**Small Mars rover prototype**

**Who needs it and why**
- A university robotics group enters contests with a four-wheel Mars rover prototype and uses the same machine for field trials.
- It drives by radio on sand, maps its surroundings, takes depth pictures and delivers a sand load.
- The group builds two a year in its own small workshop and buys the rest from catalogues.

**What it must do**
- Drive at 0.2 m/s or more on the flat, and turn on the spot.
- Climb a 20° ramp of dry sand.
- Cross stones 25 mm high: they pass between the wheels untouched, and with one wheel on such a stone all four still touch the ground.
- Carry 0.1 kg of dry sand, loaded by hand, and empty it on command.
- Run 2 h at a mean draw of 25 W from an 11.1 V pack, which suits the group's chargers.

**What it must carry**
- Lidar: 70 mm head, four M2.5 posts in two rows 70 mm apart (posts 56 and 40 mm apart), clear view all round.
- Depth camera: 124 x 29 x 26 mm, two M4 holes 95 mm apart, looking ahead and slightly down.
- Computer board: 85 x 56 mm, M2.5 holes at 58 x 49 mm.

**Limits**
- Mass: 3.5 kg at most.
- Fits a transport case of 400 x 300 x 320 mm inside, at any wheel position.
- Survives the contest's launch shaker: 20 g, held by its body.
- Blown dry sand must not reach bearings or electronics.

**Safety and service**
- One switch cuts all power. The motors stop within 1 s of a lost radio link.
- The battery is changed in the field with one screwdriver.

**Cost**
- At most 900 euros in parts and material for each rover, without lidar, camera and computer.

## Design

**What the sand, the stones and the shaker ask**

I size at the mass limit of 3.5 kg, which weighs 34 N. Each wheel then carries 8.6 N on the flat, or 17 N when two diagonal wheels carry everything. On the 20° ramp the slope takes 34 x sin 20° = 12 N. I allow 10 N more for sand resistance, so the four wheels must push with 22 N, or 0.38 N m each at 70 mm radius.

The shaker is harsher than driving. The drum, launched without sand, is an estimated 0.35 kg and pulls with 69 N at 20 g. The tail with the battery, about 0.5 kg, pulls with 98 N.

**Skid steering, because steering takes four more servos**

Steered wheels would need four more servos, about 250 g and their price, and a steering joint at the end of each arm. A wheel 140 mm across and 25 mm wide also sweeps a 142 mm circle when it steers. Inside a 300 mm case it would reach in to 8 mm from the middle, where the wheels' suspension and drives need their room. So the wheels stay straight and the sides run at different speeds.

**Four sprung arms keep the wheels down**

Four wheels on a rigid frame lift one as soon as another climbs a stone. A rocker pair with a differential would follow the ground, but it needs a cross link on the deck, where the lidar stands, or a gearbox in the body, and it doesn't cushion anything. I choose four trailing and leading arms, 102 mm long and 33° below level at rest. They put the pivots 125.5 mm up and the belly 105 mm up.

With one wheel on a 25 mm stone, four equal springs share the twist, so each wheel moves 25 / 4 = 6.3 mm. The arms droop 5°, which gives 102 x (sin 38° - sin 33°) = 7.2 mm. They rise 13°, or 20.7 mm.

Oil-filled dampers for radio-control cars cost little and have ball ends. Their springs have five active coils of 1.1 mm wire: 70,000 x 1.1^4 / (8 x 12.5^3 x 5) = 1.3 N/mm. Squeezed 6.2 mm at rest, each gives 8.1 N. At full rise it gives 27 N.

**A pivot that doesn't bend the side plates**

Each arm turns on two sealed 608 bearings, 28.5 mm between centres, on a stainless stub axle. Left and right stubs screw into one aluminium hexagon bar, 17 mm across flats, so the bending from the rover's weight closes in metal. With 17 N on a wheel and 12 N sideways at the ground, the moment at the bar's end is 17 x 0.054 + 12 x 0.1255 = 2.4 N m. The stub's 7.8 mm relief then sees about 52 MPa in bending. Tightening to 15 N m adds about 7.5 kN / 48 mm² = 157 MPa and twist, and annealed 303 yields near 240 MPa: a lower torque or cold-drawn stock must be worked out.

The bar's spigot is 3.3 mm long in a 3 mm side plate. The stub therefore seats on metal and never squeezes the acrylic.

**One servo in the end of each arm**

Motors in the body would need a belt or chain down each arm, kept free of sand. A 12 V bus servo in the arm's end brings gearing, encoder and driver in one bought case, which serves the cost aim. It gives 0.98 N m rated against the 0.38 N m for the ramp. Even 17 N on one wheel with a friction of 0.7 asks 0.83 N m in a turn.

The servo turns at 45 rpm at 12 V, and at three quarters of that on the 9 V of an empty pack. A 100 mm wheel would then run at only 0.18 m/s. So the wheels are 140 mm across, which gives 3.14 x 0.14 x 45 / 60 x 9 / 12 = 0.25 m/s without load.

The wheel sits straight on the servo's horn, through a turned aluminium hub. This saves a bearing and width, but the servo's own bearings take the tilt: 12 N x 0.07 m + 17 N x 0.0175 m = 1.1 N m at the horn, in a hard turn on two wheels. The servo wears first, and its maker must confirm that load, or the hub gets its own bearing.

The servo slides in from the arm's end, and an open end would let blown sand in to it and its plug. A printed cover closes the end, held by two of the servo's own screws. A felt ring on the arm, 3 mm thick in a 2.5 mm gap, presses on the turning wheel. The cover stays more than 10 mm from the tail and nearly 5 mm from the wheel.

The wheel is printed with 16 straight paddles. Four brass bushes carry the torque into it: 2.9 N m in a stall is 104 N each, or 3 MPa on the plastic.

**A drum that only carries and tips**

A scoop needs a lift and more drives, and the brief asks for neither. Two canisters turn on one spindle across the nose, ports up to carry and down to tip. They hold about 28 and 49 cm³, or some 120 g of sand at 1.6 g/cm³.

A fifth servo of the same type lies in the fixed housing between them and turns the spindle through a 30 to 28 tooth pair. It is far stronger than sand requires, but it keeps one type of spare. Brass and aluminium teeth of module 0.8 bear its stall of 2.9 N m / 12 mm = 242 N, about 160 MPa in their roots against yields of 276 MPa or more, so no torque limiter is needed. Felt rings shield the two sealed 6802 bearings.

**Body: flat pieces cut, shaped pieces printed**

At two a year no mould pays. The side plates, deck and ledge are 3 mm acrylic, cut by laser with all their holes in one run. The hull, frame, tail, turret, arms and housings are PETG prints with heat-set inserts. The hull's lower front runs at 45°, so it prints without support there. Of the pieces made here, only axles, bars, hubs, bushes, spacers, springs and gears are metal.

Long prints miss their length by a few tenths. Each pair of pegs or dowels between body pieces therefore has one round hole and one slot that points at it. Only the deck, which the dowels pass through, has two round holes, with a little more play.

The lidar stands highest. Its window starts 272.5 mm up, and the camera's guards end about 7 mm lower. The camera looks 10° down from the turret's front flange.

**Power, leads and the stop**

Two hours at 25 W take 50 Wh. Three 18650 cells in series hold about 31 Wh, so the pack has six: 11.1 V x 5.6 Ah = 62 Wh. It slides into the tail behind a clear door with four screws.

A rocker switch on the tail cuts everything. The controller board has a 10 A main fuse, a 3 A fuse for each servo, a transistor that cuts the motor rail, and a 5.1 V, 5 A converter against a peak need of 4.1 A.

Each wheel servo's lead is plugged in before the servo slides home. It runs inside its arm, hangs in a slack loop and enters the hull through a grommet. The camera's plug drops through a felt collar into a hood on the front wall.

**Building it and opening it again**

The drum goes on the hull first. The cross bars drop into their saddles, then come the rear frame with the tail, the side plates, stubs, brackets, arms and shocks. The servo leads are laid while the body is still open. The tray lowers in with its boards, the deck follows with turret and lidar, then camera, battery and wheels.

For service, four screws free the deck. Loops in the lidar's and camera's leads let it lie beside the rover.

**Check against the brief**

- Speed: met by calculation down to an empty pack, 0.25 m/s without load at 9 V. Against 10 N of sand resistance, which takes 0.18 of the 2.2 N m stall at that voltage, 0.25 x (1 - 0.18 / 2.2) = 0.23 m/s is left against 0.2 asked; on sand it is to be tested. Turning on the spot: torque is enough; ploughing in sand is to be tested.
- 20° ramp: torque is enough, grip isn't shown. 22 N on 34 x cos 20° = 32 N asks a grip of 0.69, and dry sand gives about 0.6 to 0.7. Wider wheels or deeper paddles must be worked out, then tested.
- 25 mm stones: clearance met. The lowest points between the wheels are the covers on the arm ends, about 50 mm up throughout the travel. Contact of all four wheels is to be tested: the twist uses 6.3 of 7.2 mm droop, and only if the load is shared evenly, so the wheel loads must be weighed and the spring collars set to them.
- Sand load: room for 0.1 kg is met; complete emptying is to be tested. The rover can't pick sand up, and the open ports may spill on rough ground: they need a flap or a narrower mouth if tests show it.
- Run time: met, 62 / 25 = 2.5 h from a full new pack.
- Lidar, camera and computer: met, on their own hole patterns with a clear lidar view.
- Mass: met by estimate, 3.1 of 3.5 kg; to be weighed.
- Case: met, 378 x 267 x 295 mm in 400 x 300 x 320 mm at the worst wheel positions.
- Shaker: to be tested. The drum's two neck screws see about 130 N each.
- Sand: not met at the lidar, elsewhere to be tested. Bearings are sealed, and each arm is closed round its servo and plug, with felt squeezed by 3 - 2.5 = 0.5 mm at the turning wheel. The cover's joints are 0.1 mm wide, which stops all but the finest sand. The lidar's belt runs open above the turret, and sand can reach its board through the turret's drain: both need a shield, which isn't in the model yet.
- Switch: met, every rail runs through it. Lost link: set to 0.5 s, to be tested.
- Battery change: met, four equal screws.
- Cost: not costed; a priced parts list must show 900 euros or less. Printed and laser-cut pieces, one servo type and car dampers serve it.

Other points stay open. The drum gears' centre distance depends on printed parts and may need fitting. The rear arms pass the tail with 2 mm or less, and need thinning if side load makes them rub. The closed arms cool their servos less, and the heat of long turns is to be tested. The wheels have no brake beyond their gearing; it must be shown to hold 12 x 0.07 / 4 = 0.21 N m each on the ramp, or a brake added. Five jammed servos draw 13.5 A until they cut out after 2 s, which the main fuse must ride through.

design.py (build123d, millimetres) builds the pieces and their assembly, and ends with product, the parts list, where each made piece names the folder of its shop programs. Its other words: bodies: what moves as one, the first standing still; joins: how the copies of a body hold; joints: a tree, each at 0 in the pose drawn; stops: copies that meet at the end of a range; loops: pins that close a linkage; couples: gears, screws, belts and cables; rolls: how it runs on the floor; springs: their two ends; cables: drawn only; order: each copy with the way it comes from, and how far; show: about six seconds of the product at work; along: threaded on before the wire is fixed; yearly: how many are made in a year; spec: the ratings, loads, sizes and flows of such a product; drives: what moves each axis; tools: tool points with their payload. Part 1 of 3:

FILE: design.py
"""Four-wheel Mars rover prototype: skid steering on four sprung swing arms, with lidar, depth camera and a drum that carries sand and tips it out.

z is up, the nose points to -x, the left side is -y.
"""
import math
from functools import cache

from build123d import *


# ---- Fasteners
CLEAR = {2: 2.4, 2.5: 2.9, 3: 3.4, 4: 4.5, 5: 5.5}  # clearance holes
INSERT_LENGTH = {2: 3, 2.5: 4, 3: 4}  # heat-set inserts, d + 1 across
INSERT_ROOM = 2  # the hole goes on past the insert
LEAD_IN = 0.5
SLIP = 0.2  # between printed pieces
PEG, PEG_HEIGHT = 3, 2.5  # printed pegs place each body piece before its screws go in
# Of each pair of pegs, dowels or spigots one stands in a round hole; the far one, and the screws beside it, stand in slots that point at it
PEG_SLOT, SHORT_SLOT = 1, 0.6  # longer than wide: for pegs, and for the others
PLUG_GRIP = 0.03

# ---- Body
SHEET, WALL = 3, 2.5
HALF_WIDTH = 67
INNER = HALF_WIDTH - SHEET
BELLY_Z, DECK_Z = 105, 227
RIM_Z, FLOOR_Z = DECK_Z - SHEET, BELLY_Z + WALL
NOSE_X, FRONT_X, REAR_X = -74, -63, 79
CHIN_Z, LEDGE_Z = 146.5, 179
NOSE_WALL = 8  # carries the drum
KEEL_X = NOSE_X + CHIN_Z - BELLY_Z  # the nose is cut away at 45 degrees
HOOD_X, HOOD_Z, HOOD_LIP, HOOD_WIDTH = -87, 223, 7, 96
CHUTE_DROP, CHUTE_WIDTH = 7, 20  # deepens the hood under the camera's plug, for the bend of its lead
PLUG_HOLE, PLUG_SEAL, SEAL_SQUEEZE = (11, 15), (17, 21, 3), 0.6  # in the hood's roof, and the felt that closes it
SHELF_X, SHELF_Z = -50, 150  # carries the tray
BLOCK, BLOCK_DEPTH = 12, 9  # corner blocks that take the inserts
FRAME_THICK, FRAME_SIDE, FRAME_BAR = 12, 12, 7
FRAME_X = REAR_X - FRAME_THICK
TOP_SCREW_Z = 216.5
HULL_SCREWS = [(-57.5, TOP_SCREW_Z), (-68.5, 151)]
FRAME_SCREWS = [(72.5, TOP_SCREW_Z), (72.5, 113.5)]
TRAY_SCREW = (-4.5, 154.5)
DECK_SCREW_X, DECK_SCREW_Y = (-57.5, 63), 60
DOWEL, DOWEL_AT, DOWEL_DEPTH, DOWEL_BOSS = (3, 12), (-58.5, 35.5), 5, (8, 7)  # from the turret through the deck into the hull
FLOOR_SCREW_Y, FLOOR_PEG_Y = 40, 28
SADDLE_Y, SADDLE_WALL, SADDLE_RISE = (54, 60), 3, 4  # carry the cross bars
GROMMET_HOLE, GROMMET_SEAT, GROMMET_X, GROMMET_Y, SERVO_LEAD = 12, 17, (-45, 50), 44, 2.4

# ---- Tail, with the battery behind a clear door
TAIL_X, TAIL_HALF, TAIL_TOP, SEAM_Z = 125, 38, 196, 158
TAIL_BACK = 7
TAIL_SCREW_Y, TAIL_SCREW_Z, TAIL_BOSS = 57, (124, 142, 179.5, 202), 7
ROOF_ANGLE = math.degrees(math.atan2(DECK_Z - TAIL_TOP, TAIL_X - REAR_X))
TAIL_PEG_Z, SEAM_PEG_X = 133, REAR_X + TAIL_BOSS / 2
BATTERY, BATTERY_Z = (38, 56, 68), 112  # six 18650 cells with their strips, protection board and sleeve
BAY_PLAY, BAY_WALL = 0.5, 2
PAD, PAD_SQUEEZED = 8, 5.5
BAY_X = TAIL_X - BATTERY[0] - PAD_SQUEEZED
BAY_HALF, BAY_TOP = BATTERY[1] / 2 + BAY_PLAY, BATTERY_Z + BATTERY[2] + BAY_PLAY
LEAD_NOTCH = (23, 35, 172, 183)  # y from, y to, z from, z to
XT30, XT30_TONGUE, XT30_DEPTH = (10.2, 5.2), (8.4, 3.4, 6), 21  # on the pack, in the notch
DOOR_THICK, DOOR_LAP, DOOR_EAR = 2, 0.5, 3.8
DOOR_SCREWS = [(-33.5, 116), (33.5, 116), (-33.5, 177), (33.5, 168)]
SWITCH_DOWN, SWITCH_Y = 23, -22  # down the roof from its top edge
SWITCH_PLATE, SWITCH_CUT, SWITCH_BEZEL = (30, 39), (22, 28), (25, 31)  # KCD4 rocker
SWITCH_EAR, SWITCH_SCREWS = 8, [(-15.5, 19.5), (15.5, -19.5)]

# ---- Pod on the left side
POD_X, POD_Z, POD_DEPTH = (-52, 69), (179, 206), 30
POD_NOSE, POD_EDGE, POD_WALL = 28, 5.5, 2
POD_SCREW_X, POD_SCREW_Z = (-34, 61), 189
POD_PEG_Z = 198
RADIO, RADIO_X, RADIO_LEAD_X, RADIO_HOLE = (52, 10, 18), 2, 44, 18  # the hole passes a USB-A plug

# ---- Turret, lidar and camera
TURRET_HALF, TURRET_ARC_X, TURRET_TOP, TURRET_FLOOR = 40, 5, 259.5, 5
LUG_X, LUG_Y, LUG, LUG_HEIGHT, LUG_BLEND = (-47, -6.5), 43.5, 8.5, 6, 2
TURRET_DRAIN = (24, 3)  # lets sand out at the front, under the camera
LIDAR_X, LIDAR_TOP, LIDAR_D = -25, 288, 70
LIDAR_PLATE, LIDAR_MOTOR_X, LIDAR_MOTOR_D = 4.5, 47, 32
LIDAR_OUTLINE = [(-32, 31), (5, 34), (35, 30), (54, 18), (61.5, 0)]  # half of it, from the head's axis
LIDAR_POSTS = [(-28, -28), (-28, 28), (42, -20), (42, 20)]  # RPLIDAR A1 pattern, M2.5
BELT, BELT_Z, HEAD_WHEEL, PULLEY_WHEEL = 1.5, 5.5, 33.5, 9
LIDAR_DIMPLE, LIDAR_DIMPLE_CIRCLE = (11, 4), 56
LIDAR_LEAD, LIDAR_ACCESS = (-5, -16), 5.5
CAMERA, CAMERA_SCREWS = (124, 29, 26), 95  # RealSense D455 pattern, M4
CAMERA_AT, CAMERA_TILT = (-62.5, 0, 249), 10
CAMERA_PORT, CAMERA_PLUG, CAMERA_RELIEF, CAMERA_CABLE = 25, (12.5, 6.5, 22), (6, 6), 4.5  # a straight USB 3 type-C plug
FLANGE_THICK, FLANGE_HEIGHT, FLANGE_WIDTH = 4.5, 26, 117
CUP_FROM, CUP_TO, CUP_HEIGHT, CUP_DEPTH, CUP_BACK = 49, 65, 35, 26, 1.5

# ---- Bus servo, ST3215 size
SERVO_NOSE, SERVO_TAIL, SERVO_WIDTH, SERVO_HEIGHT = 10.1, 35.1, 24.7, 32  # high between its screw faces
RIDGE, RIDGE_WIDTH, RIDGE_X = 1.5, 15, -12  # raised covers on both faces, behind the output: 35 high in all
SERVO_HOLES = [(x, y) for x in (-32.75, -8.3) for y in (-10.25, 10.25)]
SERVO_SOCKET, SERVO_LEAD_Z, SERVO_TAP = (-29, -13), 6, 7
HORN_D, HORN_THICK, HORN_GAP, HORN_CIRCLE = 20, 3, 0.5, 14
HORN_TOP = SERVO_HEIGHT + HORN_GAP + HORN_THICK
HORN_RECESS, HORN_TAP = (7, 1.5), 8  # for the M3 screw that holds the horn on its spline
HORN_SEAT, HORN_LIP, HORN_SCREW_ROOM = HORN_D + 0.1, 1, 6.5  # hubs and pinion centre on the horn's rim, and clear that screw's head

# ---- Swing arms: x along the arm, y across it, z outward from the rover's middle
PIVOT_X, ARM_LENGTH, ARM_ANGLE = 23, 102, 33
ARM_DROOP, ARM_BUMP = 5, 13  # degrees down and up from rest
BOSS_D, BOSS_Z = 26.5, (72, 114.5)
BEARING_608, BEARING_6802 = (8, 22, 7, 12.5), (15, 24, 5, 17.7)  # bore, outside, width, inner ring
BEARING_Z = (73, 101.5)
SEAT_PRESS, SEAT_SHOULDER = 0.03, 2.5  # under the outer ring: the reamed seat, and the bore behind it
FLOAT = 0.3  # along each pair of bearings, so that no print's error loads their balls
BEAM_HALF, BEAM_Z, BEAM_END = BOSS_D / 2, (BOSS_Z[0], 92.5), 54  # 2 clear of the side screws' heads
LID_THICK, LID_BOSS, LID_SCREWS = 5, 6, [(x, y) for x in (14.5, 48) for y in (-9.3, 9.3)]
COVER_FROM, COVER_WALL, COVER_TAB = 88, 1.6, 2  # the cover over the arm's end
ARM_LEAD = (42, -9.5)  # where the lead leaves, gripped in a slot in the lid's lower edge
CASE_HALF, CASE_Z, CASE_END, CASE_RAMP, CASE_FLOOR = 14.75, (64.5, 106), 106, 8, 3.5  # the inner cheek and its screws swing clear of the tail
SERVO_Z = CASE_Z[0] + CASE_FLOOR
EAR_D, EAR_BORE, FELT = 27, 23, 3
STUB_HEX, STUB_HEX_LENGTH, STUB_SHOULDER = 17, 4.5, 11.5  # a thin spanner holds it between plate and arm
BAR_SPIGOT, BAR_PLAY = 15, 0.3  # the spigot is longer than the sheet is thick, so the stub seats on metal and never squeezes the acrylic
BAR_SHOULDER = INNER - BAR_PLAY
STUB_D, STUB_PITCH, STUB_THREAD, STUB_PILOT, STUB_CHAMFER = 10, 1.5, 18, 2.5, 1  # the pilot stands in the cross bar
STUB_RELIEF, STUB_RELIEF_D, STUB_TAP, STUB_DRILL = 2.5, 7.8, 13, 17
STUB_END = BEARING_Z[1] + BEARING_608[2] - 0.3  # short, so that the screw clamps the inner rings
BAR_SEAT, BAR_TAP, BAR_DRILL = (10.1, 3), 20, 25
JOURNAL_D = 7.99  # g6 in the standing inner rings
SPACER_D, SPACER_BORE, SPACER_EDGE, SPACER_LENGTH = 12, 8.2, 0.3, BEARING_Z[1] - BEARING_Z[0] - BEARING_608[2]
SPACER_GUIDE = SPACER_D + 0.6  # the arm's bore keeps the spacer on the axis until the axle finds it
WIDE_WASHER, WASHER = (5.3, 15, 1.2), (5.3, 10, 1)  # ISO 7093 and ISO 7089, M5

# ---- Wheels
WHEEL_D, RIM_D, RIM_THICK, WHEEL_WIDTH, WHEEL_Z = 140, 120, 3, 25, 108.5
PADDLES, PADDLE_ROOT, PADDLE_TIP = 16, 3.6, 2.4
SPOKES, SPOKE_THICK, SPOKE_BOW, SPOKE_AT_RIM = 8, 2, 2, 17
NAVE_D, NAVE_HEIGHT, NAVE_FLOOR, NAVE_LOBE = 25, 23, 7, 6.9
HUB_D, HUB_THICK, HUB_PILOT, HUB_PILOT_HEIGHT, HUB_RECESS = 22, WHEEL_Z - SERVO_Z - HORN_TOP, 6, 2, 1.5
BUSH_HOLE, BUSH_PRESS, BUSH_BORE, BUSH_FLANGE = 5, 0.04, 3.2, (6.5, 1)
HUB_EDGE = 0.3
AXLE_Z = WHEEL_D / 2
PIVOT_Z = AXLE_Z + ARM_LENGTH * math.sin(math.radians(ARM_ANGLE))

# ---- Shocks
SHOCK_Y, SHOCK_TOP = 75.5, (75, 169.5)
SHOCK_FOOT, FOOT_ANGLE, FOOT_WIDTH = (68, 23.5), 50, 10  # on the arm
BALL_D, BALL_FOOT, BALL_HEAD, EYE_D, EYE_WIDTH = 6, 4.5, 3.5, 8.5, 2.4
DAMPER_D, DAMPER_FROM, DAMPER_TO, ROD_D, PISTON = 10.5, 5.5, 33, 3, (7, 2)
COLLAR_D, COLLAR_FROM, COLLAR_TO = 14.5, 21, 24
ROD_END, SEAT_HEIGHT = 14.5, 4
SPRING_D, SPRING_WIRE, SPRING_COILS, SPRING_FREE = 13.6, 1.1, 5, 31.5
BRACKET, BRACKET_HOLES, BRACKET_GRIP = (23, 12, 14), (52.5, 62), 5
BRACKET_SPIGOT = 5.6  # round each screw, in the side plate

# ---- Drum: a fixed housing between two turning canisters. It stands too high to dig and has no lift:
# the canisters are loaded by hand, carry with their ports up, and tip their load out where the rover is sent
DRUM_X, DRUM_Y, DRUM_Z = -133, -7, 153
HOUSING_D, HOUSING_HALF = 68, 35
DRUM_LID_D, DRUM_LID, DRUM_SPIGOT, DRUM_BOSS, DRUM_LID_CIRCLE = 64, 3, 2, 4, 54
DRUM_LID_ANGLES = (90, 180, 270)
DRUM_FELT, FELT_GROOVE = (32, 40), 1.5  # keeps sand from the bearings
CAP_D, CAP_ENDS, CAP_WALL, CAP_PORT = 61, (55, 64), 2, 22  # the right cap is the longer
CAP_INSERT, CAP_INSERT_LEAN = 20, 14  # from the axis, and from upright toward the nose
CAP_FROM, CAP_FLOOR = HOUSING_HALF + DRUM_LID + 1, 1.5
MODULE, PINION_TEETH, SPINDLE_TEETH, BACKLASH, MESH_ANGLE = 0.8, 30, 28, 0.1, 25
PINION_WIDTH, GEAR_WIDTH, GEAR_RATIO = 9, 8, SPINDLE_TEETH / PINION_TEETH
GEAR_CENTRES = MODULE * (PINION_TEETH + SPINDLE_TEETH) / 2
MESH = (GEAR_CENTRES * math.cos(math.radians(MESH_ANGLE)), GEAR_CENTRES * math.sin(math.radians(MESH_ANGLE)))
PINION_TURN = (180 - MESH_ANGLE) * GEAR_RATIO - MESH_ANGLE + 180 / PINION_TEETH  # puts a gap against the spindle's tooth
DRUM_SERVO_Y, NECK_Y, NECK_HALF, NECK_SCREW_Y = -26, (-30, 30), 15.5, 35
GEAR_ROOM_Y, GEAR_ROOM_HALF = (DRUM_SERVO_Y + HORN_TOP - HORN_LIP - 0.5, NECK_Y[1] - WALL), 13.5
GEAR_Z = DRUM_SERVO_Y + HORN_TOP + (PINION_WIDTH - GEAR_WIDTH) / 2
SPINDLE_D, SPINDLE_HEX, SPINDLE_HALF, SPINDLE_BORE, NUT_Y = 17, 12, 44, 6, 46
SPINDLE_JOURNAL, JOURNAL_END = 14.99, CAP_FROM - 0.3  # g6 in the 6802 bearings
SPINDLE_SHOULDER = HOUSING_HALF - DRUM_BOSS - FLOAT / 2
CREST, CREST_Y = [(8, 30), (10, 36.5), (18, 33), (30, 14), (15, 14)], (14, 29)
TAPE, TAPE_ANGLES = 0.3, (62, 170)

# ---- Electronics
TRAY_X, TRAY_HALF, TRAY_FIX, TRAY_PEG_Y = (-60, 63.5), 61.5, (-55, 45), 20
TRAY_NOTCH = (47, 54)  # its corners beyond this x and y pass the corner blocks
BOARD, BOARD_X, BOARD_Y, BOARD_Z, BOARD_THICK = (85, 56), -4, 33, 161, 1.6
BOARD_CORNER, BOARD_HOLE = 3, 2.7
CONTROLLER_HOLES = [(x, y) for x in (-39, 39) for y in (-24.5, 24.5)]
COMPUTER_HOLES = [(x, y) for x in (-39, 19) for y in (-24.5, 24.5)]  # Raspberry Pi, 58 x 49
USB_Y, USB_Z = (1, 19), (5.5, 13.5)
USB_PORTS = [(USB_Y[0], USB_Z[0]), (USB_Y[1], USB_Z[0]), (USB_Y[0], USB_Z[1])]
BRIDGE, BRIDGE_AT, BRIDGE_HOLES = (18, 30), (54, 38), [(0, -11), (0, 11)]
IMU, IMU_AT, IMU_HOLES = (21, 20), (52, 9), [(-7.5, -7), (7.5, 7)]
USB_PLUG = (15, 7, 20)

SIDES = (-1, 1)
UP, DOWN, AFT, FORE = (0, 0, 1), (0, 0, -1), (1, 0, 0), (-1, 0, 0)
STANDING, HANGING = (Align.CENTER, Align.CENTER, Align.MIN), (Align.CENTER, Align.CENTER, Align.MAX)
CUT = Mode.SUBTRACT


def sin(degrees):
    return math.sin(math.radians(degrees))


def cos(degrees):
    return math.cos(math.radians(degrees))


def facing(point, way):
    """A place at point, with its z along way."""
    return Location(Plane(origin=point, z_dir=way))


def raised(places, height):
    return [place * Pos(0, 0, height) for place in places]


def sink(places, d, depth):
    """A flat-bottomed hole under each place."""
    with Locations(*places):
        Cylinder(d / 2, depth, align=HANGING, mode=CUT)


def hole_and_slot(places, d, depth, longer):
    """For each pair of places: a round hole under the first, and under the second a slot that points at it."""
    for near, far in zip(places[::2], places[1::2]):
        sink([near], d, depth)
        with BuildSketch(Plane(origin=far.position, x_dir=far.position - near.position, z_dir=Plane(far).z_dir)) as slot:
            SlotOverall(d + longer, d)
        extrude(slot.sketch, -depth, mode=CUT)


def insert_holes(places, d):
    sink(places, d + 1, INSERT_LENGTH[d] + INSERT_ROOM)


def mouth(places, d):
    """A lead-in chamfer on the bore under each place."""
    with Locations(*places):
        Cone(d / 2, d / 2 + LEAD_IN, LEAD_IN, align=HANGING, mode=CUT)


def pegs(places, d=PEG):
    """A peg with a lead-in, standing on each place."""
    with Locations(*places):
        Cylinder(d / 2, PEG_HEIGHT - LEAD_IN, align=STANDING)
    with Locations(*raised(places, PEG_HEIGHT - LEAD_IN)):
        Cone(d / 2, d / 2 - LEAD_IN, LEAD_IN, align=STANDING)


def peg_holes(places):
    hole_and_slot(raised(places, PEG_HEIGHT + LEAD_IN), PEG + SLIP, PEG_HEIGHT + LEAD_IN, PEG_SLOT)


def block(xs, ys, zs, mode=Mode.ADD):
    """A box between two values on each axis."""
    with Locations(tuple(sum(pair) / 2 for pair in (xs, ys, zs))):
        Box(*(abs(b - a) for a, b in (xs, ys, zs)), mode=mode)


def post(d, z0, z1, at=((0, 0),), mode=Mode.ADD):
    """An upright cylinder from z0 to z1 at each point."""
    with Locations(*[(x, y, z0) for x, y in at]):
        Cylinder(d / 2, z1 - z0, align=STANDING, mode=mode)


def outline(plane, points):
    with BuildSketch(plane) as sketch:
        with BuildLine():
            Polyline(*points, close=True)
        make_face()
    return sketch.sketch


def across(points, ys, mode=Mode.ADD):
    """An outline in x and z, extruded between two values of y."""
    extrude(outline(Plane.XZ.offset(-min(ys)), points), abs(ys[1] - ys[0]), dir=(0, 1, 0), mode=mode)


def turned(points, mode=Mode.ADD):
    """An outline in radius and z, revolved."""
    revolve(outline(Plane.XZ, points), Axis.Z, mode=mode)


def on_circle(d, angles):
    return [(d / 2 * cos(a), d / 2 * sin(a)) for a in angles]


def on_sides(points, y):
    return [facing((x, s * y, z), (0, s, 0)) for x, z in points for s in SIDES]


# ---- Places. A fastening's place is the mouth of its insert or tapped hole, with z toward the screw's head.
HORN_HOLES = on_circle(HORN_CIRCLE, (0, 90, 180, 270))
HULL_SIDE, FRAME_SIDE_PLACES, TRAY_SIDE = (on_sides(points, INNER) for points in (HULL_SCREWS, FRAME_SCREWS, [TRAY_SCREW]))
HULL_BRACKET, FRAME_BRACKET = (on_sides([(end * x, SHOCK_TOP[1]) for x in BRACKET_HOLES], INNER) for end in SIDES)
HULL_DECK, FRAME_DECK = ([facing((x, s * DECK_SCREW_Y, RIM_Z), UP) for s in SIDES] for x in DECK_SCREW_X)
HULL_TRAY = [facing((TRAY_FIX[0], s * TRAY_FIX[1], SHELF_Z), UP) for s in SIDES]
FRAME_FLOOR = [facing((REAR_X - FRAME_THICK / 2, s * FLOOR_SCREW_Y, FLOOR_Z), DOWN) for s in SIDES]
FRAME_PEGS = [facing((REAR_X - FRAME_THICK / 2, s * FLOOR_PEG_Y, FLOOR_Z), UP) for s in SIDES]
TRAY_PEGS = [facing((TRAY_FIX[0], s * TRAY_PEG_Y, SHELF_Z), UP) for s in SIDES]
TAIL_PEGS = [facing((REAR_X, s * TAIL_SCREW_Y, TAIL_PEG_Z), FORE) for s in SIDES]
HALF_PEGS = [facing((SEAM_PEG_X, s * TAIL_SCREW_Y, SEAM_Z), UP) for s in SIDES]
POD_PEGS = [facing((x, -HALF_WIDTH, POD_PEG_Z), (0, 1, 0)) for x in POD_SCREW_X]
DOWELS = [facing((DOWEL_AT[0], s * DOWEL_AT[1], DECK_Z), DOWN) for s in SIDES]
HULL_INSERTS = HULL_SIDE + HULL_BRACKET + HULL_DECK + HULL_TRAY
FRAME_INSERTS = FRAME_SIDE_PLACES + FRAME_BRACKET + FRAME_DECK + FRAME_FLOOR
TAIL_FIXINGS = [facing((REAR_X, s * TAIL_SCREW_Y, z), FORE) for z in TAIL_SCREW_Z for s in SIDES]
DOOR_FIXINGS = [facing((TAIL_X, y, z), AFT) for y, z in DOOR_SCREWS]
ON_ROOF = Pos(REAR_X, SWITCH_Y, DECK_Z) * Rot(0, ROOF_ANGLE, 0) * Pos(SWITCH_DOWN, 0, 0)
SWITCH_FIXINGS = [ON_ROOF * Pos(x, y) for x, y in SWITCH_SCREWS]
BATTERY_SOCKET = Location(Plane(origin=(TAIL_X - XT30_DEPTH, (BATTERY[1] + XT30[1]) / 2, sum(LEAD_NOTCH[2:]) / 2), x_dir=UP, z_dir=FORE))
POD_INSIDE = facing((POD_SCREW_X[0], -HALF_WIDTH, POD_SCREW_Z), (0, 1, 0))
POD_OUTSIDE = facing((POD_SCREW_X[1], -INNER, POD_SCREW_Z), (0, -1, 0))
TURRET_FIXINGS = [facing((x, s * LUG_Y, DECK_Z), DOWN) for x in LUG_X for s in SIDES]
LIDAR_FIXINGS = [facing((LIDAR_X + x, y, DECK_Z + TURRET_FLOOR), DOWN) for x, y in LIDAR_POSTS]
ON_LIDAR = Pos(LIDAR_X, 0, TURRET_TOP)
ON_FLANGE = Location(Plane(origin=CAMERA_AT, x_dir=(0, -1, 0), z_dir=(-cos(CAMERA_TILT), 0, -sin(CAMERA_TILT))))
ON_CAMERA = ON_FLANGE * Pos(0, 0, FLANGE_THICK + CUP_BACK)
CAMERA_FIXINGS = [ON_FLANGE * facing((s * CAMERA_SCREWS / 2, 0, 0), DOWN) for s in SIDES]
CAMERA_SOCKET = ON_CAMERA * Location(Plane(origin=(CAMERA_PORT, -CAMERA[1] / 2, CAMERA[2] / 2 - 3), x_dir=AFT, z_dir=(0, -1, 0)))
PLUG_AT = (CAMERA_SOCKET * Pos(0, 0, (CAMERA_SOCKET.position.Z - HOOD_Z) / cos(CAMERA_TILT))).position  # where it enters the hood
GROMMETS = [facing((GROMMET_X[1], s * GROMMET_Y, BELLY_Z), DOWN) for s in SIDES]
GROMMETS += [facing((GROMMET_X[0], s * GROMMET_Y, BELLY_Z + KEEL_X - GROMMET_X[0]), (-1, 0, -1)) for s in SIDES]
LIDAR_GROMMET = facing((*LIDAR_LEAD, DECK_Z), DOWN)
ON_COMPUTER, ON_CONTROLLER = (Pos(BOARD_X, s * BOARD_Y, BOARD_Z) for s in SIDES)
ON_BRIDGE, ON_IMU = Pos(*BRIDGE_AT, BOARD_Z), Pos(*IMU_AT, BOARD_Z)
BOARD_FIXINGS = [on * Pos(x, y) for on, holes in ((ON_COMPUTER, COMPUTER_HOLES), (ON_CONTROLLER, CONTROLLER_HOLES), (ON_BRIDGE, BRIDGE_HOLES), (ON_IMU, IMU_HOLES))
                 for x, y in holes]
USB_SOCKETS = [ON_COMPUTER * Location(Plane(origin=(BOARD[0] / 2 + 2, y, z), x_dir=(0, 1, 0), z_dir=AFT)) for y, z in USB_PORTS]
ON_DRUM = Pos(DRUM_X, DRUM_Y, DRUM_Z)
DRUM_ENDS = [ON_DRUM * Location(Plane(origin=(0, 0, 0), x_dir=(-s, 0, 0), z_dir=(0, s, 0))) for s in SIDES]
NECK_FIXINGS = [facing((NOSE_X, DRUM_Y + s * NECK_SCREW_Y, DRUM_Z + MESH[1]), AFT) for s in SIDES]
DRUM_GROMMET = facing((NOSE_X + NOSE_WALL, DRUM_Y + DRUM_SERVO_Y + SERVO_LEAD_Z, DRUM_Z + MESH[1]), AFT)
CAP_FACES = [place * Pos(0, 0, z) for place, z in zip(DRUM_ENDS, CAP_ENDS)]
DRUM_SERVO = DRUM_ENDS[1] * Pos(-MESH[0], MESH[1], DRUM_SERVO_Y)
DRUM_HORN = DRUM_SERVO * Rot(0, 0, PINION_TURN)
CAP_INSERTS = [(-s * CAP_INSERT * sin(CAP_INSERT_LEAN), CAP_INSERT * cos(CAP_INSERT_LEAN)) for s in (1, -1)]
DRUM_LID_HOLES = {s: on_circle(DRUM_LID_CIRCLE, [a + 90 * (s + 1) for a in DRUM_LID_ANGLES]) for s in SIDES}
DRUM_LID_FIXINGS = [end * Pos(x, y, HOUSING_HALF - DRUM_SPIGOT) for s, end in zip(SIDES, DRUM_ENDS) for x, y in DRUM_LID_HOLES[s]]
CORNERS = {"rear left": (1, -1), "front right": (-1, 1), "front left": (-1, -1), "rear right": (1, 1)}
ARMS = [Location(Plane(origin=(end * PIVOT_X, 0, PIVOT_Z), x_dir=(end * cos(ARM_ANGLE), 0, -sin(ARM_ANGLE)), z_dir=(0, s, 0))) for end, s in CORNERS.values()]
BARS = [Location(Plane(origin=(end * PIVOT_X, 0, PIVOT_Z), x_dir=UP, z_dir=(0, 1, 0))) for end in (1, -1)]
AXLES = [arm * Pos(ARM_LENGTH, 0, 0) for arm in ARMS]
WHEELS = [facing(axle.position, (0, s, 0)) for axle, (_, s) in zip(AXLES, CORNERS.values())]


def foot_ball(hand=1):
    """The shock's lower ball, on the arm."""
    return facing((SHOCK_FOOT[0], hand * SHOCK_FOOT[1], SHOCK_Y), (cos(FOOT_ANGLE), hand * sin(FOOT_ANGLE), 0))


def shock_line(angle):
    """Length and lean of a shock, with its arm so many degrees below level."""
    dx = PIVOT_X + SHOCK_FOOT[0] * cos(angle) + SHOCK_FOOT[1] * sin(angle) - SHOCK_TOP[0]
    dz = SHOCK_TOP[1] - PIVOT_Z + SHOCK_FOOT[0] * sin(angle) - SHOCK_FOOT[1] * cos(angle)
    return math.hypot(dx, dz), math.degrees(math.atan2(dx, dz))


SHOCK_LENGTH, SHOCK_LEAN = shock_line(ARM_ANGLE)
SHOCK_OUT, SHOCK_IN = shock_line(ARM_ANGLE + ARM_DROOP)[0] - SHOCK_LENGTH, SHOCK_LENGTH - shock_line(ARM_ANGLE - ARM_BUMP)[0]
SEAT_Z = SHOCK_LENGTH - ROD_END
ROD_TOP = SEAT_Z + 6
SPRING_FITTED = SEAT_Z - COLLAR_TO
PISTON_Z = DAMPER_FROM + 2 + SHOCK_IN
FOOT_BALLS = [arm * foot_ball(-end * s) for arm, (end, s) in zip(ARMS, CORNERS.values())]
TOP_BALLS = [facing((end * SHOCK_TOP[0], s * SHOCK_Y, SHOCK_TOP[1]), (end, 0, 0)) for end, s in CORNERS.values()]
SHOCKS = [Location(Plane(origin=ball.position, x_dir=(end * cos(SHOCK_LEAN), 0, sin(SHOCK_LEAN)), z_dir=(-end * sin(SHOCK_LEAN), 0, cos(SHOCK_LEAN))))
          for ball, (end, _) in zip(FOOT_BALLS, CORNERS.values())]
BRACKETS = [Location(Plane(origin=(end * (SHOCK_TOP[0] - BALL_FOOT), s * HALF_WIDTH, SHOCK_TOP[1]), x_dir=(end, 0, 0), z_dir=(0, s, 0))) for end, s in CORNERS.values()]

SIDE_OUTLINE = [(REAR_X, BELLY_Z), (REAR_X, RIM_Z), (FRONT_X, RIM_Z), (FRONT_X, LEDGE_Z), (NOSE_X, LEDGE_Z), (NOSE_X, CHIN_Z), (KEEL_X, BELLY_Z)]


# ---- Body
def side_plate(more_holes=(), more_slots=()):
    holes = [(at, CLEAR[3]) for at in HULL_SCREWS + FRAME_SCREWS + [TRAY_SCREW]] + list(more_holes)
    holes += [((end * BRACKET_HOLES[1], SHOCK_TOP[1]), BRACKET_SPIGOT + SLIP) for end in SIDES]
    holes += [((end * PIVOT_X, PIVOT_Z), BAR_SPIGOT + SLIP) for end in SIDES]
    slots = [((end * BRACKET_HOLES[0], SHOCK_TOP[1]), BRACKET_SPIGOT + SLIP, SHORT_SLOT) for end in SIDES] + list(more_slots)
    with BuildPart() as plate:
        with BuildSketch():
            Polygon(*SIDE_OUTLINE, align=None)
            for at, d in holes:
                with Locations(at):
                    Circle(d / 2, mode=CUT)
            for at, d, longer in slots:
                with Locations(at):
                    SlotOverall(d + longer, d, mode=CUT)
        extrude(amount=SHEET)
    return plate.part


def make_right_side_plate():
    return side_plate()


def make_left_side_plate():
    front, rear = POD_SCREW_X
    holes = [((rear, POD_SCREW_Z), CLEAR[3]), ((rear, POD_PEG_Z), PEG + SLIP), ((RADIO_LEAD_X, sum(POD_Z) / 2), RADIO_HOLE)]
    slots = [((front, POD_SCREW_Z), CLEAR[3], SHORT_SLOT), ((front, POD_PEG_Z), PEG + SLIP, PEG_SLOT)]
    return side_plate(holes, slots)  # holes under the pod


def make_deck():
    with BuildPart() as deck:
        with BuildSketch():
            with Locations(((FRONT_X + REAR_X) / 2, 0)):
                Rectangle(REAR_X - FRONT_X, 2 * HALF_WIDTH)
            with Locations(*[(p.position.X, p.position.Y) for p in HULL_DECK + FRAME_DECK + TURRET_FIXINGS]):
                Circle(CLEAR[3] / 2, mode=CUT)
            with Locations(LIDAR_LEAD):
                Circle(GROMMET_SEAT / 2, mode=CUT)
            with Locations(*[(p.position.X, p.position.Y) for p in DOWELS]):
                Circle((DOWEL[0] + SLIP) / 2, mode=CUT)
            with Locations(*[(p.position.X, p.position.Y) for p in LIDAR_FIXINGS]):  # the lidar's screws come out through these
                Circle(LIDAR_ACCESS / 2, mode=CUT)
        extrude(amount=SHEET)
    return deck.part


def make_ledge():
    with BuildPart() as ledge:
        with BuildSketch():
            Rectangle(FRONT_X - NOSE_X, 2 * HALF_WIDTH)
        extrude(amount=SHEET)
    return ledge.part


def make_hull():
    """Floor, nose and front wall in one print; the hood takes the camera's plug."""
    slant = WALL * math.tan(math.radians(22.5))
    nose, front = NOSE_X + NOSE_WALL, FRONT_X + WALL
    hood_foot = HOOD_Z - HOOD_LIP - (FRONT_X - HOOD_X)
    hoods = [(0, 0, HOOD_WIDTH / 2), (CHUTE_DROP, PLUG_AT.Y, CHUTE_WIDTH / 2)]
    seat = STUB_HEX / 2 + SLIP / 2
    with BuildPart() as hull:
        across(SIDE_OUTLINE, (-INNER, INNER))
        across([(REAR_X, FLOOR_Z), (REAR_X, RIM_Z), (front, RIM_Z), (front, LEDGE_Z - slant), (nose, LEDGE_Z - slant - (front - nose)), (nose, SHELF_Z),
                (SHELF_X - 8, SHELF_Z), (SHELF_X, SHELF_Z), (SHELF_X, SHELF_Z - 8), (SHELF_X - 8, FLOOR_Z + KEEL_X + slant - SHELF_X + 8), (KEEL_X + slant, FLOOR_Z)], (-INNER, INNER), CUT)
        for drop, y, half in hoods:
            across([(FRONT_X, hood_foot - drop), (FRONT_X, HOOD_Z), (HOOD_X, HOOD_Z), (HOOD_X, HOOD_Z - HOOD_LIP - drop)], (y - half, y + half))
        for drop, y, half in hoods:
            across([(front, hood_foot + slant - drop), (front, HOOD_Z - WALL), (HOOD_X + WALL, HOOD_Z - WALL), (HOOD_X + WALL, HOOD_Z - HOOD_LIP + slant - drop)],
                   (y - half + WALL, y + half - WALL), CUT)
        with Locations(PLUG_AT):
            Box(*PLUG_HOLE, WALL, align=HANGING, mode=CUT)
        # The drum's neck is placed by these two pads, one of which also backs its servo's tail
        pad_x = (DRUM_SERVO.position.X + SERVO_TAIL + SLIP / 2, NOSE_X)
        for y0, y1, half in ((DRUM_SERVO_Y + SERVO_HEIGHT / 2, DRUM_SERVO_Y + SERVO_HEIGHT, SERVO_WIDTH / 2), (GEAR_ROOM_Y[0] + SLIP, GEAR_ROOM_Y[1] - SLIP, GEAR_ROOM_HALF - SLIP)):
            block(pad_x, (DRUM_Y + y0, DRUM_Y + y1), (DRUM_Z + MESH[1] - half, DRUM_Z + MESH[1] + half))
        chamfer(hull.faces().filter_by(Plane.YZ).filter_by(lambda f: abs(f.center().X - pad_x[0]) < 0.01).edges(), LEAD_IN)
        for s in SIDES:
            ys, x = (s * (INNER - BLOCK_DEPTH), s * INNER), FRONT_X + BLOCK
            across([(front, RIM_Z), (x, RIM_Z), (x, TOP_SCREW_Z - 5), (front, TOP_SCREW_Z - 5 - (x - front))], ys)
            across([(nose, SHELF_Z), (FRONT_X, SHELF_Z), (FRONT_X, SHELF_Z + 4), (5 - BRACKET_HOLES[0], SHOCK_TOP[1] - 3), (5 - BRACKET_HOLES[0], LEDGE_Z - slant), (nose, LEDGE_Z - slant)], ys)
            x = DOWEL_AT[0] + DOWEL_BOSS[0] / 2
            across([(FRONT_X, hood_foot), (FRONT_X, RIM_Z), (x, RIM_Z), (x, RIM_Z - 8), (front, hood_foot)], [s * DOWEL_AT[1] + t * DOWEL_BOSS[1] / 2 for t in SIDES])
            for end in SIDES:
                x, top = end * PIVOT_X, PIVOT_Z + SADDLE_RISE
                block((x - seat - SADDLE_WALL, x + seat + SADDLE_WALL), [s * y for y in SADDLE_Y], (FLOOR_Z, top))
                flank = [(seat + LEAD_IN, top), (seat, top - LEAD_IN), (seat, PIVOT_Z - seat * math.tan(math.radians(30)))]
                across([(x - dx, z) for dx, z in flank] + [(x, PIVOT_Z - seat / cos(30))] + [(x + dx, z) for dx, z in flank[::-1]], [s * y for y in SADDLE_Y], CUT)
        pegs(FRAME_PEGS + TRAY_PEGS)
        sockets = [Pos(place.position.X, place.position.Y, RIM_Z) for place in DOWELS]
        hole_and_slot(sockets, DOWEL[0] + SLIP / 2, DOWEL_DEPTH, SHORT_SLOT)
        chamfer(hull.edges().group_by(Axis.Z)[-1].filter_by(lambda e: any((e.center() - socket.position).length < DOWEL[0] for socket in sockets)), LEAD_IN)
        insert_holes(HULL_INSERTS, 3)
        hole_and_slot(raised(FRAME_FLOOR, WALL), CLEAR[3], WALL, SHORT_SLOT)
        sink(raised(NECK_FIXINGS, NOSE_WALL), CLEAR[3], NOSE_WALL)
        sink(GROMMETS + [DRUM_GROMMET], GROMMET_HOLE, WALL)
        sink(raised([DRUM_GROMMET], -WALL), GROMMET_SEAT, NOSE_WALL - WALL)
    return hull.part


def make_plug_seal():
    """Hugs the camera's plug, and keeps sand out of the hood."""
    with BuildPart() as seal:
        with BuildSketch():
            RectangleRounded(*PLUG_SEAL[:2], 3)
            RectangleRounded(CAMERA_PLUG[1] - 2 * SEAL_SQUEEZE, CAMERA_PLUG[0] - 2 * SEAL_SQUEEZE, 1, mode=CUT)
        extrude(amount=PLUG_SEAL[2])
    return seal.part


def make_rear_frame():
    """Joins the side plates, floor and deck, and carries the tail."""
    with BuildPart() as frame:
        with BuildSketch(Plane.YZ.offset(FRAME_X)):
            with Locations((0, (FLOOR_Z + RIM_Z) / 2)):
                Rectangle(2 * INNER, RIM_Z - FLOOR_Z)
                RectangleRounded(2 * (INNER - FRAME_SIDE), RIM_Z - FLOOR_Z - 2 * FRAME_BAR, 6, mode=CUT)
        extrude(amount=FRAME_THICK)
        for s in SIDES:
            ys = (s * (INNER - BLOCK_DEPTH), s * INNER)
            block((DECK_SCREW_X[1] - 5, FRAME_X), ys, (RIM_Z - BLOCK, RIM_Z))
            block((BRACKET_HOLES[0] - 5, FRAME_X), ys, (SHOCK_TOP[1] - 4.5, SHOCK_TOP[1] + 4.5))
        block((POD_SCREW_X[1] - 5, FRAME_X), (-INNER, BLOCK_DEPTH - INNER), (POD_SCREW_Z - 4.5, POD_SCREW_Z + 4.5))
        insert_holes(FRAME_INSERTS + [POD_OUTSIDE], 3)
        hole_and_slot(raised(TAIL_FIXINGS, FRAME_THICK), CLEAR[3], FRAME_THICK, SHORT_SLOT)
        peg_holes(FRAME_PEGS + TAIL_PEGS)
    return frame.part


def make_tray():
    """Carries the boards, and lifts out upward with them; the servos' leads rise behind it."""
    with BuildPart() as tray:
        with BuildSketch(Plane.XY.offset(SHELF_Z)):
            with Locations((sum(TRAY_X) / 2, 0)):
                RectangleRounded(TRAY_X[1] - TRAY_X[0], 2 * TRAY_NOTCH[1], 3)
            RectangleRounded(2 * TRAY_NOTCH[0], 2 * TRAY_HALF, 3)
            with Locations(*[(BOARD_X - 8, s * BOARD_Y) for s in SIDES]):
                RectangleRounded(40, 30, 6, mode=CUT)
            with Locations(*[(DOWEL_AT[0], s * DOWEL_AT[1]) for s in SIDES]):  # to pass the dowels' bosses
                RectangleRounded(DOWEL_BOSS[0] + 2, DOWEL_BOSS[1] + 2, 1, mode=CUT)
        extrude(amount=WALL)
        for s in SIDES:
            block((TRAY_SCREW[0] - 6, TRAY_SCREW[0] + 6), (s * (INNER - 7), s * INNER), (SHELF_Z, TRAY_SCREW[1] + 4))
            block((BOARD_X - CONTROLLER_HOLES[-1][0], BOARD_X + CONTROLLER_HOLES[-1][0]), (s * (TRAY_HALF - 2), s * TRAY_HALF), (SHELF_Z, TRAY_SCREW[1] + 4))
        post(7.5, SHELF_Z, BOARD_Z, [(p.position.X, p.position.Y) for p in BOARD_FIXINGS])
        insert_holes(BOARD_FIXINGS, 2.5)
        insert_holes(TRAY_SIDE, 3)
        sink(raised(HULL_TRAY, WALL), CLEAR[3], WALL)
        peg_holes(TRAY_PEGS)
    return tray.part


def pod_shape(wall):
    """The pod's outside, or the room inside a wall of that thickness."""
    with BuildPart() as shape:
        block((POD_X[0] + wall, POD_X[1] - wall), (-HALF_WIDTH, -HALF_WIDTH - POD_DEPTH + wall), (POD_Z[0] + wall, POD_Z[1] - wall))
        fillet(shape.edges().filter_by(Axis.Z).group_by(Axis.X)[0].sort_by(Axis.Y)[0], POD_NOSE - wall)
        rims = shape.edges().group_by(Axis.Z)[0] + shape.edges().group_by(Axis.Z)[-1]
        fillet([e for e in rims if e.center().Y < -HALF_WIDTH - 0.1 and e.center().X < POD_X[1] - wall - 0.1], POD_EDGE - wall)
    return shape.part


def make_pod():
    """Holds the radio outside the mirror deck."""
    outside, room, middle = pod_shape(0), pod_shape(POD_WALL), sum(POD_Z) / 2
    zs = (POD_Z[0] + 1, POD_Z[1] - 1)
    with BuildPart() as pod:
        add(outside)
        add(room, mode=CUT)
        block((POD_SCREW_X[0] - 4, POD_SCREW_X[0] + 4), (-HALF_WIDTH, -HALF_WIDTH - POD_DEPTH), zs)  # ribs
        block((POD_SCREW_X[1] - 5, POD_X[1] - 1), (-HALF_WIDTH, -HALF_WIDTH - POD_DEPTH), zs)
        for x in (RADIO_X - RADIO[0] / 2, RADIO_X + RADIO[0] / 2):
            block((x - 3, x + 3), (-HALF_WIDTH, -HALF_WIDTH - POD_DEPTH), zs)
        add(outside, mode=Mode.INTERSECT)
        with Locations((RADIO_X, -HALF_WIDTH, middle)):
            Box(RADIO[0] + 2 * SLIP, RADIO[1] + SLIP, RADIO[2] + 2 * SLIP, align=(Align.CENTER, Align.MAX, Align.CENTER), mode=CUT)
        block((RADIO_X, RADIO_X + RADIO[0] / 2 + 3), (-HALF_WIDTH, -HALF_WIDTH - RADIO[1]), (middle - 4, middle + 4), CUT)
        pegs(POD_PEGS)
        insert_holes([POD_INSIDE], 3)
        sink(raised([POD_OUTSIDE], SHEET + POD_DEPTH), CLEAR[3], POD_DEPTH)
        sink(raised([POD_OUTSIDE], SHEET + POD_DEPTH), 6, POD_DEPTH - BRACKET_GRIP)
    return pod.part


# ---- Tail
def tail_shape(wall, end):
    """The tail's outside, or the room inside a wall of that thickness, as far aft as x = end."""
    taper = (HALF_WIDTH - TAIL_HALF) / (TAIL_X - REAR_X)
    half, top = HALF_WIDTH - wall * math.hypot(1, taper), DECK_Z - wall / cos(ROOF_ANGLE)
    narrow, low = half - (end - REAR_X) * taper, top - (end - REAR_X) * math.tan(math.radians(ROOF_ANGLE))
    with BuildPart() as shape:
        extrude(outline(Plane.XY.offset(BELLY_Z), [(REAR_X, -half), (end, -narrow), (end, narrow), (REAR_X, half)]), DECK_Z - BELLY_Z, dir=UP)
        across([(REAR_X, BELLY_Z + wall), (end, BELLY_Z + wall), (end, low), (REAR_X, top)], (-half, half), Mode.INTERSECT)
    return shape.part


@cache
def tail():
    """Both halves as one shell, with the battery's bay."""
    outside, inside = tail_shape(0, TAIL_X), tail_shape(WALL, TAIL_X - TAIL_BACK)
    with BuildPart() as room:  # leaves the bay's walls, two ribs and the switch's bosses
        add(inside)
        block((BAY_X - BAY_WALL, TAIL_X), (-BAY_HALF - BAY_WALL, BAY_HALF + BAY_WALL), (BELLY_Z, BAY_TOP + BAY_WALL), CUT)
        for s in SIDES:
            block((REAR_X, REAR_X + TAIL_BOSS), (s * (TAIL_SCREW_Y - 4.5), s * HALF_WIDTH), (BELLY_Z, DECK_Z), CUT)
        sink(SWITCH_FIXINGS, 7, 6)
    with BuildPart() as shell:
        add(outside)
        add(room.part, mode=CUT)
        block((BAY_X, TAIL_X), (-BAY_HALF, BAY_HALF), (BATTERY_Z, BAY_TOP), CUT)
        block((BAY_X - BAY_WALL, TAIL_X), LEAD_NOTCH[:2], LEAD_NOTCH[2:], CUT)
        with Locations(ON_ROOF):
            Box(SWITCH_CUT[0] + 1, SWITCH_CUT[1] + 4, 2 * WALL + 1, mode=CUT)
        insert_holes(TAIL_FIXINGS + DOOR_FIXINGS, 3)
        insert_holes(SWITCH_FIXINGS, 2)
    return shell.part


def make_lower_tail():
    whole = tail()
    with BuildPart() as half:
        add(whole)
        split(bisect_by=Plane.XY.offset(SEAM_Z), keep=Keep.BOTTOM)
        chamfer(half.edges().group_by(Axis.Z)[-1].filter_by(lambda e: e.length > 50 and abs(e.center().Y) > 52), LEAD_IN)
        pegs(TAIL_PEGS + HALF_PEGS)
    return half.part


def make_upper_tail():
    whole = tail()
    with BuildPart() as half:
        add(whole)
        split(bisect_by=Plane.XY.offset(SEAM_Z), keep=Keep.TOP)
        split(bisect_by=Plane.XY.offset(DECK_Z - LEAD_IN), keep=Keep.BOTTOM)  # the roof's feather edge is blunted
        peg_holes(HALF_PEGS)
    return half.part

def make_battery_door():
    with BuildPart() as door:
        with BuildSketch() as sketch:
            with Locations((0, (BATTERY_Z + BAY_TOP) / 2)):
                Rectangle(2 * (BAY_HALF + DOOR_LAP), BAY_TOP - BATTERY_Z + 2 * DOOR_LAP)
            with Locations((LEAD_NOTCH[0] - DOOR_LAP, DOOR_SCREWS[3][1])):
                Rectangle(DOOR_SCREWS[3][0] + DOOR_EAR - LEAD_NOTCH[0] + DOOR_LAP, LEAD_NOTCH[3] + DOOR_LAP - DOOR_SCREWS[3][1], align=Align.MIN)
            with Locations(*[(y - math.copysign(DOOR_EAR, y), z) for y, z in DOOR_SCREWS]):
                SlotCenterToCenter(2 * DOOR_EAR, 2 * DOOR_EAR)
            with Locations(*DOOR_SCREWS):
                Circle(CLEAR[3] / 2, mode=CUT)
        extrude(amount=DOOR_THICK)
    return door.part


def make_battery_pad():
    with BuildPart() as pad:
        with BuildSketch():
            RectangleRounded(BATTERY[1] - 10, BATTERY[2] - 16, 4)
        extrude(amount=PAD)
    return pad.part


def make_switch_plate():
    with BuildPart() as plate:
        with BuildSketch():
            RectangleRounded(*SWITCH_PLATE, 1)
            with Locations(*SWITCH_SCREWS):
                Circle(SWITCH_EAR / 2)
                Circle(CLEAR[2] / 2, mode=CUT)
            Rectangle(SWITCH_CUT[0] + SLIP, SWITCH_CUT[1] + SLIP, mode=CUT)
        extrude(amount=WALL)
        sink([Pos(x, y, WALL) for x, y in SWITCH_SCREWS], 5, 1)
    return plate.part


# ---- Turret
def lidar_outline(plane, gap=0):
    (x0, y0), side, *rear = LIDAR_OUTLINE
    with BuildSketch(plane) as sketch:
        with BuildLine():
            Polyline((x0, 0), (x0, y0), side)
            ThreePointArc(side, rear[0], rear[1])
            ThreePointArc(rear[1], (rear[2][0] - 2, rear[1][1] / 2 + 0.7), rear[2])
            mirror(about=Plane.XZ)
        make_face()
        fillet(sketch.vertices().filter_by(lambda v: v.X < x0 + 1 and abs(v.Y) > 1), 3)
        if gap:
            offset(amount=gap)
    return sketch.sketch


def make_turret():
    """Seats the lidar; its tilted front flange carries the camera."""
    floor = Plane.XY.offset(DECK_Z + TURRET_FLOOR)
    with BuildPart() as turret:
        with BuildSketch(Plane.XY.offset(DECK_Z)):
            with Locations((TURRET_ARC_X, 0)):
                Circle(TURRET_HALF)
                Rectangle(TURRET_ARC_X - NOSE_X, 2 * TURRET_HALF, align=(Align.MAX, Align.CENTER))
        extrude(amount=TURRET_TOP - DECK_Z)
        split(bisect_by=Plane(ON_FLANGE).offset(FLANGE_THICK), keep=Keep.BOTTOM)
        with BuildSketch(Plane(ON_FLANGE)):
            SlotOverall(FLANGE_WIDTH, FLANGE_HEIGHT)
        extrude(amount=FLANGE_THICK)
        for s in SIDES:  # blends from the sides into the flange
            web = outline(Plane(ON_FLANGE * Rot(90, 0, 0)), [(s * (TURRET_HALF - 1), 0), (s * (TURRET_HALF + 2.5), 0), (s * (TURRET_HALF - 1), -3.5)])
            extrude(web, FLANGE_HEIGHT / 2 - 4, dir=Plane(ON_FLANGE).y_dir)
            extrude(web, FLANGE_HEIGHT / 2, dir=-Plane(ON_FLANGE).y_dir)
        with BuildSketch(Plane.XY.offset(DECK_Z)):
            with Locations(*[(x, 0) for x in LUG_X]):
                SlotCenterToCenter(2 * LUG_Y, LUG, rotation=90)
        extrude(amount=LUG_HEIGHT)
        fillet(turret.edges().filter_by(Axis.Z).filter_by(lambda e: abs(abs(e.center().Y) - TURRET_HALF) < 0.01 and abs(e.length - LUG_HEIGHT) < 0.01), LUG_BLEND)
        extrude(lidar_outline(floor.shift_origin((LIDAR_X, 0, floor.origin.Z)), LEAD_IN), TURRET_TOP - DECK_Z, dir=UP, mode=CUT)
        post(LIDAR_MOTOR_D + 3, floor.origin.Z, TURRET_TOP, [(LIDAR_X + LIDAR_MOTOR_X, 0)], CUT)
        block((NOSE_X, LIDAR_X), (-TURRET_DRAIN[0] / 2, TURRET_DRAIN[0] / 2), (floor.origin.Z, floor.origin.Z + TURRET_DRAIN[1]), CUT)
        sink([LIDAR_GROMMET], GROMMET_HOLE, WALL)
        sink(raised([LIDAR_GROMMET], -WALL), GROMMET_SEAT, TURRET_FLOOR - WALL)
        sink(DOWELS, DOWEL[0] - SEAT_PRESS, DOWEL_DEPTH)
        sink(TURRET_FIXINGS, 4, INSERT_LENGTH[3] + 1)
        sink(TURRET_FIXINGS, 3.2, LUG_HEIGHT)
        sink(raised(LIDAR_FIXINGS, TURRET_FLOOR), CLEAR[2.5], TURRET_FLOOR)
        sink(raised(LIDAR_FIXINGS, TURRET_FLOOR), LIDAR_ACCESS, 3)
        sink(CAMERA_FIXINGS, CLEAR[4], FLANGE_THICK)
    return turret.part


def make_camera_cup():
    """Guards one end of the camera; its tab is clamped under the camera's screw."""
    with BuildPart() as cup:
        block((CUP_FROM, CUP_TO), (-CUP_HEIGHT / 2, CUP_HEIGHT / 2), (0, CUP_DEPTH))
        fillet(cup.edges().filter_by(Axis.Z).group_by(Axis.X)[-1], 4)
        chamfer(cup.faces().sort_by(Axis.Z)[-1].edges().filter_by(lambda e: e.center().X > CUP_FROM + 1), 1)
        chamfer(cup.faces().sort_by(Axis.Z)[0].edges().filter_by(lambda e: e.center().X > CUP_FROM + 1), 1.5)
        with BuildSketch(Plane.XY.offset(CUP_BACK)):
            SlotOverall(CAMERA[0] + 2 * SLIP, CAMERA[1] + 2 * SLIP)
        extrude(amount=CUP_DEPTH, mode=CUT)
        with BuildSketch():
            with Locations((CUP_FROM, 0)):
                RectangleRounded(14, 16, 3)
        extrude(amount=CUP_BACK)
        post(CLEAR[4], 0, CUP_BACK, [(CAMERA_SCREWS / 2, 0)], CUT)
    return cup.part


# ---- Arms and wheels
def make_arm():
    lid_top, seat = BEAM_Z[0] + LID_THICK, BEARING_608[1] - SEAT_PRESS
    pocket_half, pocket_x, horn_top = SERVO_WIDTH / 2 + SLIP, ARM_LENGTH - SERVO_TAIL - SLIP, SERVO_Z + HORN_TOP + 0.3
    shoulders, relief, guide = (BEARING_Z[0] + BEARING_608[2] + FLOAT, BEARING_Z[1]), (BEARING_608[1] - SEAT_SHOULDER) / 2, SPACER_GUIDE / 2
    lug = Plane(foot_ball() * Pos(0, 0, -BALL_FOOT))
    peak = lug.origin + Vector(-sin(FOOT_ANGLE), cos(FOOT_ANGLE)) * 4
    drop = peak.Y - BEAM_HALF
    with BuildPart() as arm:
        across([(BEAM_END, BEAM_Z[0]), (BEAM_END + 4, BEAM_Z[0]), (BEAM_END + 4 + CASE_RAMP, CASE_Z[0]), (CASE_END, CASE_Z[0]),
                (CASE_END, CASE_Z[1]), (BEAM_END + CASE_RAMP, CASE_Z[1]), (BEAM_END, BEAM_Z[1])], (-CASE_HALF, CASE_HALF))
        fillet(arm.edges().filter_by(Axis.Z).group_by(Axis.X)[-1], 1.5)
        chamfer(arm.edges().filter_by(Axis.X).filter_by(lambda e: e.length > 20), 0.8)
        block((0, BEAM_END), (-BEAM_HALF, BEAM_HALF), (lid_top, BEAM_Z[1]))
        post(BOSS_D, *BOSS_Z)
        chamfer(arm.edges().group_by(Axis.Z)[-1], LEAD_IN)
        post(EAR_D, horn_top, CASE_Z[1], [(ARM_LENGTH, 0)])
        wedge = [(peak.X, peak.Y), (peak.X - drop / math.tan(math.radians(FOOT_ANGLE)), BEAM_HALF), (peak.X + drop * math.tan(math.radians(FOOT_ANGLE)), BEAM_HALF)]
        extrude(outline(Plane.XY.offset(SHOCK_Y), wedge), FOOT_WIDTH / 2, both=True)
        # Bearing seats, each with a shoulder for its outer ring and a funnel to the spacer's guide
        turned([(0, BOSS_Z[0]), (seat / 2, BOSS_Z[0]), (seat / 2, shoulders[0]), (relief, shoulders[0]), (guide, shoulders[0] + relief - guide),
                (guide, shoulders[1] - relief + guide), (relief, shoulders[1]), (seat / 2, shoulders[1]), (seat / 2, BOSS_Z[1]), (0, BOSS_Z[1])], CUT)
        mouth([facing((0, 0, BOSS_Z[0]), DOWN), facing((0, 0, BOSS_Z[1]), UP)], seat)
        # The servo slides in from the end, horn and all; its raised covers run in grooves
        block((pocket_x, CASE_END), (-pocket_half, pocket_half), (SERVO_Z, SERVO_Z + SERVO_HEIGHT + SLIP), CUT)
        block((pocket_x, CASE_END), [s * (RIDGE_WIDTH / 2 + SLIP) for s in SIDES], (SERVO_Z - RIDGE - SLIP, horn_top), CUT)
        block((ARM_LENGTH, CASE_END), (-EAR_BORE / 2, EAR_BORE / 2), (SERVO_Z, horn_top), CUT)
        across([(CASE_END - 1, SERVO_Z), (CASE_END, SERVO_Z), (CASE_END, SERVO_Z - 1)], (-pocket_half, pocket_half), CUT)
        post(EAR_BORE, SERVO_Z, CASE_Z[1], [(ARM_LENGTH, 0)], CUT)
        with BuildSketch(Plane.XY.offset(CASE_Z[0])):
            with Locations((CASE_END, 0)):
                SlotCenterToCenter(2 * (CASE_END - ARM_LENGTH), 9)
            with Locations(*[(ARM_LENGTH + x, y) for x, y in SERVO_HOLES]):
                Circle(CLEAR[2] / 2)
        extrude(amount=CASE_FLOOR, mode=CUT)
        # The lead's way, under the lid
        with BuildSketch(Plane.XY.offset(lid_top)):
            with Locations((LID_SCREWS[0][0] + 2, 0)):
                Rectangle(pocket_x - LID_SCREWS[0][0] - 2, 2 * (BEAM_HALF - WALL), align=(Align.MIN, Align.CENTER))
            with Locations(*[(x, math.copysign(BEAM_HALF, y)) for x, y in LID_SCREWS]):
                SlotCenterToCenter(2 * (BEAM_HALF - LID_SCREWS[1][1]), LID_BOSS, rotation=90, mode=CUT)
            with Locations((ARM_LEAD[0], BEAM_HALF)):  # stays solid, to close the lid's free slot
                Rectangle(3 * SERVO_LEAD, 2 * (BEAM_HALF + ARM_LEAD[1] + SERVO_LEAD), mode=CUT)
        extrude(amount=BEAM_Z[1] - WALL - lid_top, mode=CUT)
        across([(BEAM_END + 2, lid_top), (pocket_x, lid_top), (pocket_x, SERVO_Z + 1)], (-5, 5), CUT)
        block((BEAM_END - 2, BEAM_END + 2), (-BEAM_HALF, BEAM_HALF), (lid_top, lid_top + 1.5))  # a sill over the joint at the lid's end
        post(CLEAR[2], lid_top, BEAM_Z[1], LID_SCREWS, CUT)
        insert_holes([lug.location], 3)
    return arm.part


def make_mirrored_arm():
    whole = make_arm()
    with BuildPart() as arm:
        add(whole)
        mirror(about=Plane.XZ, mode=Mode.REPLACE)
    return arm.part


def make_arm_lid():
    """Slotted in both edges, so that it fits either hand of the arm."""
    with BuildPart() as lid:
        with BuildSketch():
            with Locations((LID_SCREWS[0][0] - 6, 0)):
                Rectangle(BEAM_END - 0.5 - LID_SCREWS[0][0] + 6, 2 * BEAM_HALF, align=(Align.MIN, Align.CENTER))
            Circle(BOSS_D / 2 + 0.3, mode=CUT)
            with Locations(*[(ARM_LEAD[0], s * BEAM_HALF) for s in SIDES]):
                SlotCenterToCenter(2 * (BEAM_HALF + ARM_LEAD[1]), SERVO_LEAD, rotation=90, mode=CUT)
        extrude(amount=LID_THICK)
        with Locations(*[facing((ARM_LEAD[0], s * ARM_LEAD[1], 0), DOWN) for s in SIDES]):  # a bell mouth, where the lead flexes
            Cone(SERVO_LEAD / 2, SERVO_LEAD, 2, align=HANGING, mode=CUT)
        post(3, 0, LID_THICK, LID_SCREWS, CUT)
    return lid.part


def make_arm_cover():
    """Slides over the arm's end and closes it round the servo's nose; two of the servo's screws hold it. Fits either hand."""
    half, top, servo_top = CASE_HALF + SLIP / 2, SERVO_Z + HORN_TOP + 0.3 - SLIP / 2, SERVO_Z + SERVO_HEIGHT + SLIP
    nose_half = SERVO_WIDTH / 2 + SLIP
    with BuildPart() as cover:
        block((COVER_FROM, ARM_LENGTH + EAR_D / 2), (-half - COVER_WALL, half + COVER_WALL), (CASE_Z[0] - COVER_TAB, top))
        fillet(cover.edges().filter_by(Axis.Z).group_by(Axis.X)[-1], 3)
        block((COVER_FROM, CASE_END), (-half, half), (CASE_Z[0], top), CUT)
        block((CASE_END - 1, ARM_LENGTH + SERVO_NOSE + SLIP), (-nose_half, nose_half), (SERVO_Z - SLIP, servo_top), CUT)
        post(EAR_BORE, servo_top - 1, top, [(ARM_LENGTH, 0)], CUT)
        post(CLEAR[2], CASE_Z[0] - COVER_TAB, CASE_Z[0], [(ARM_LENGTH + x, y) for x, y in SERVO_HOLES[2:]], CUT)
    return cover.part
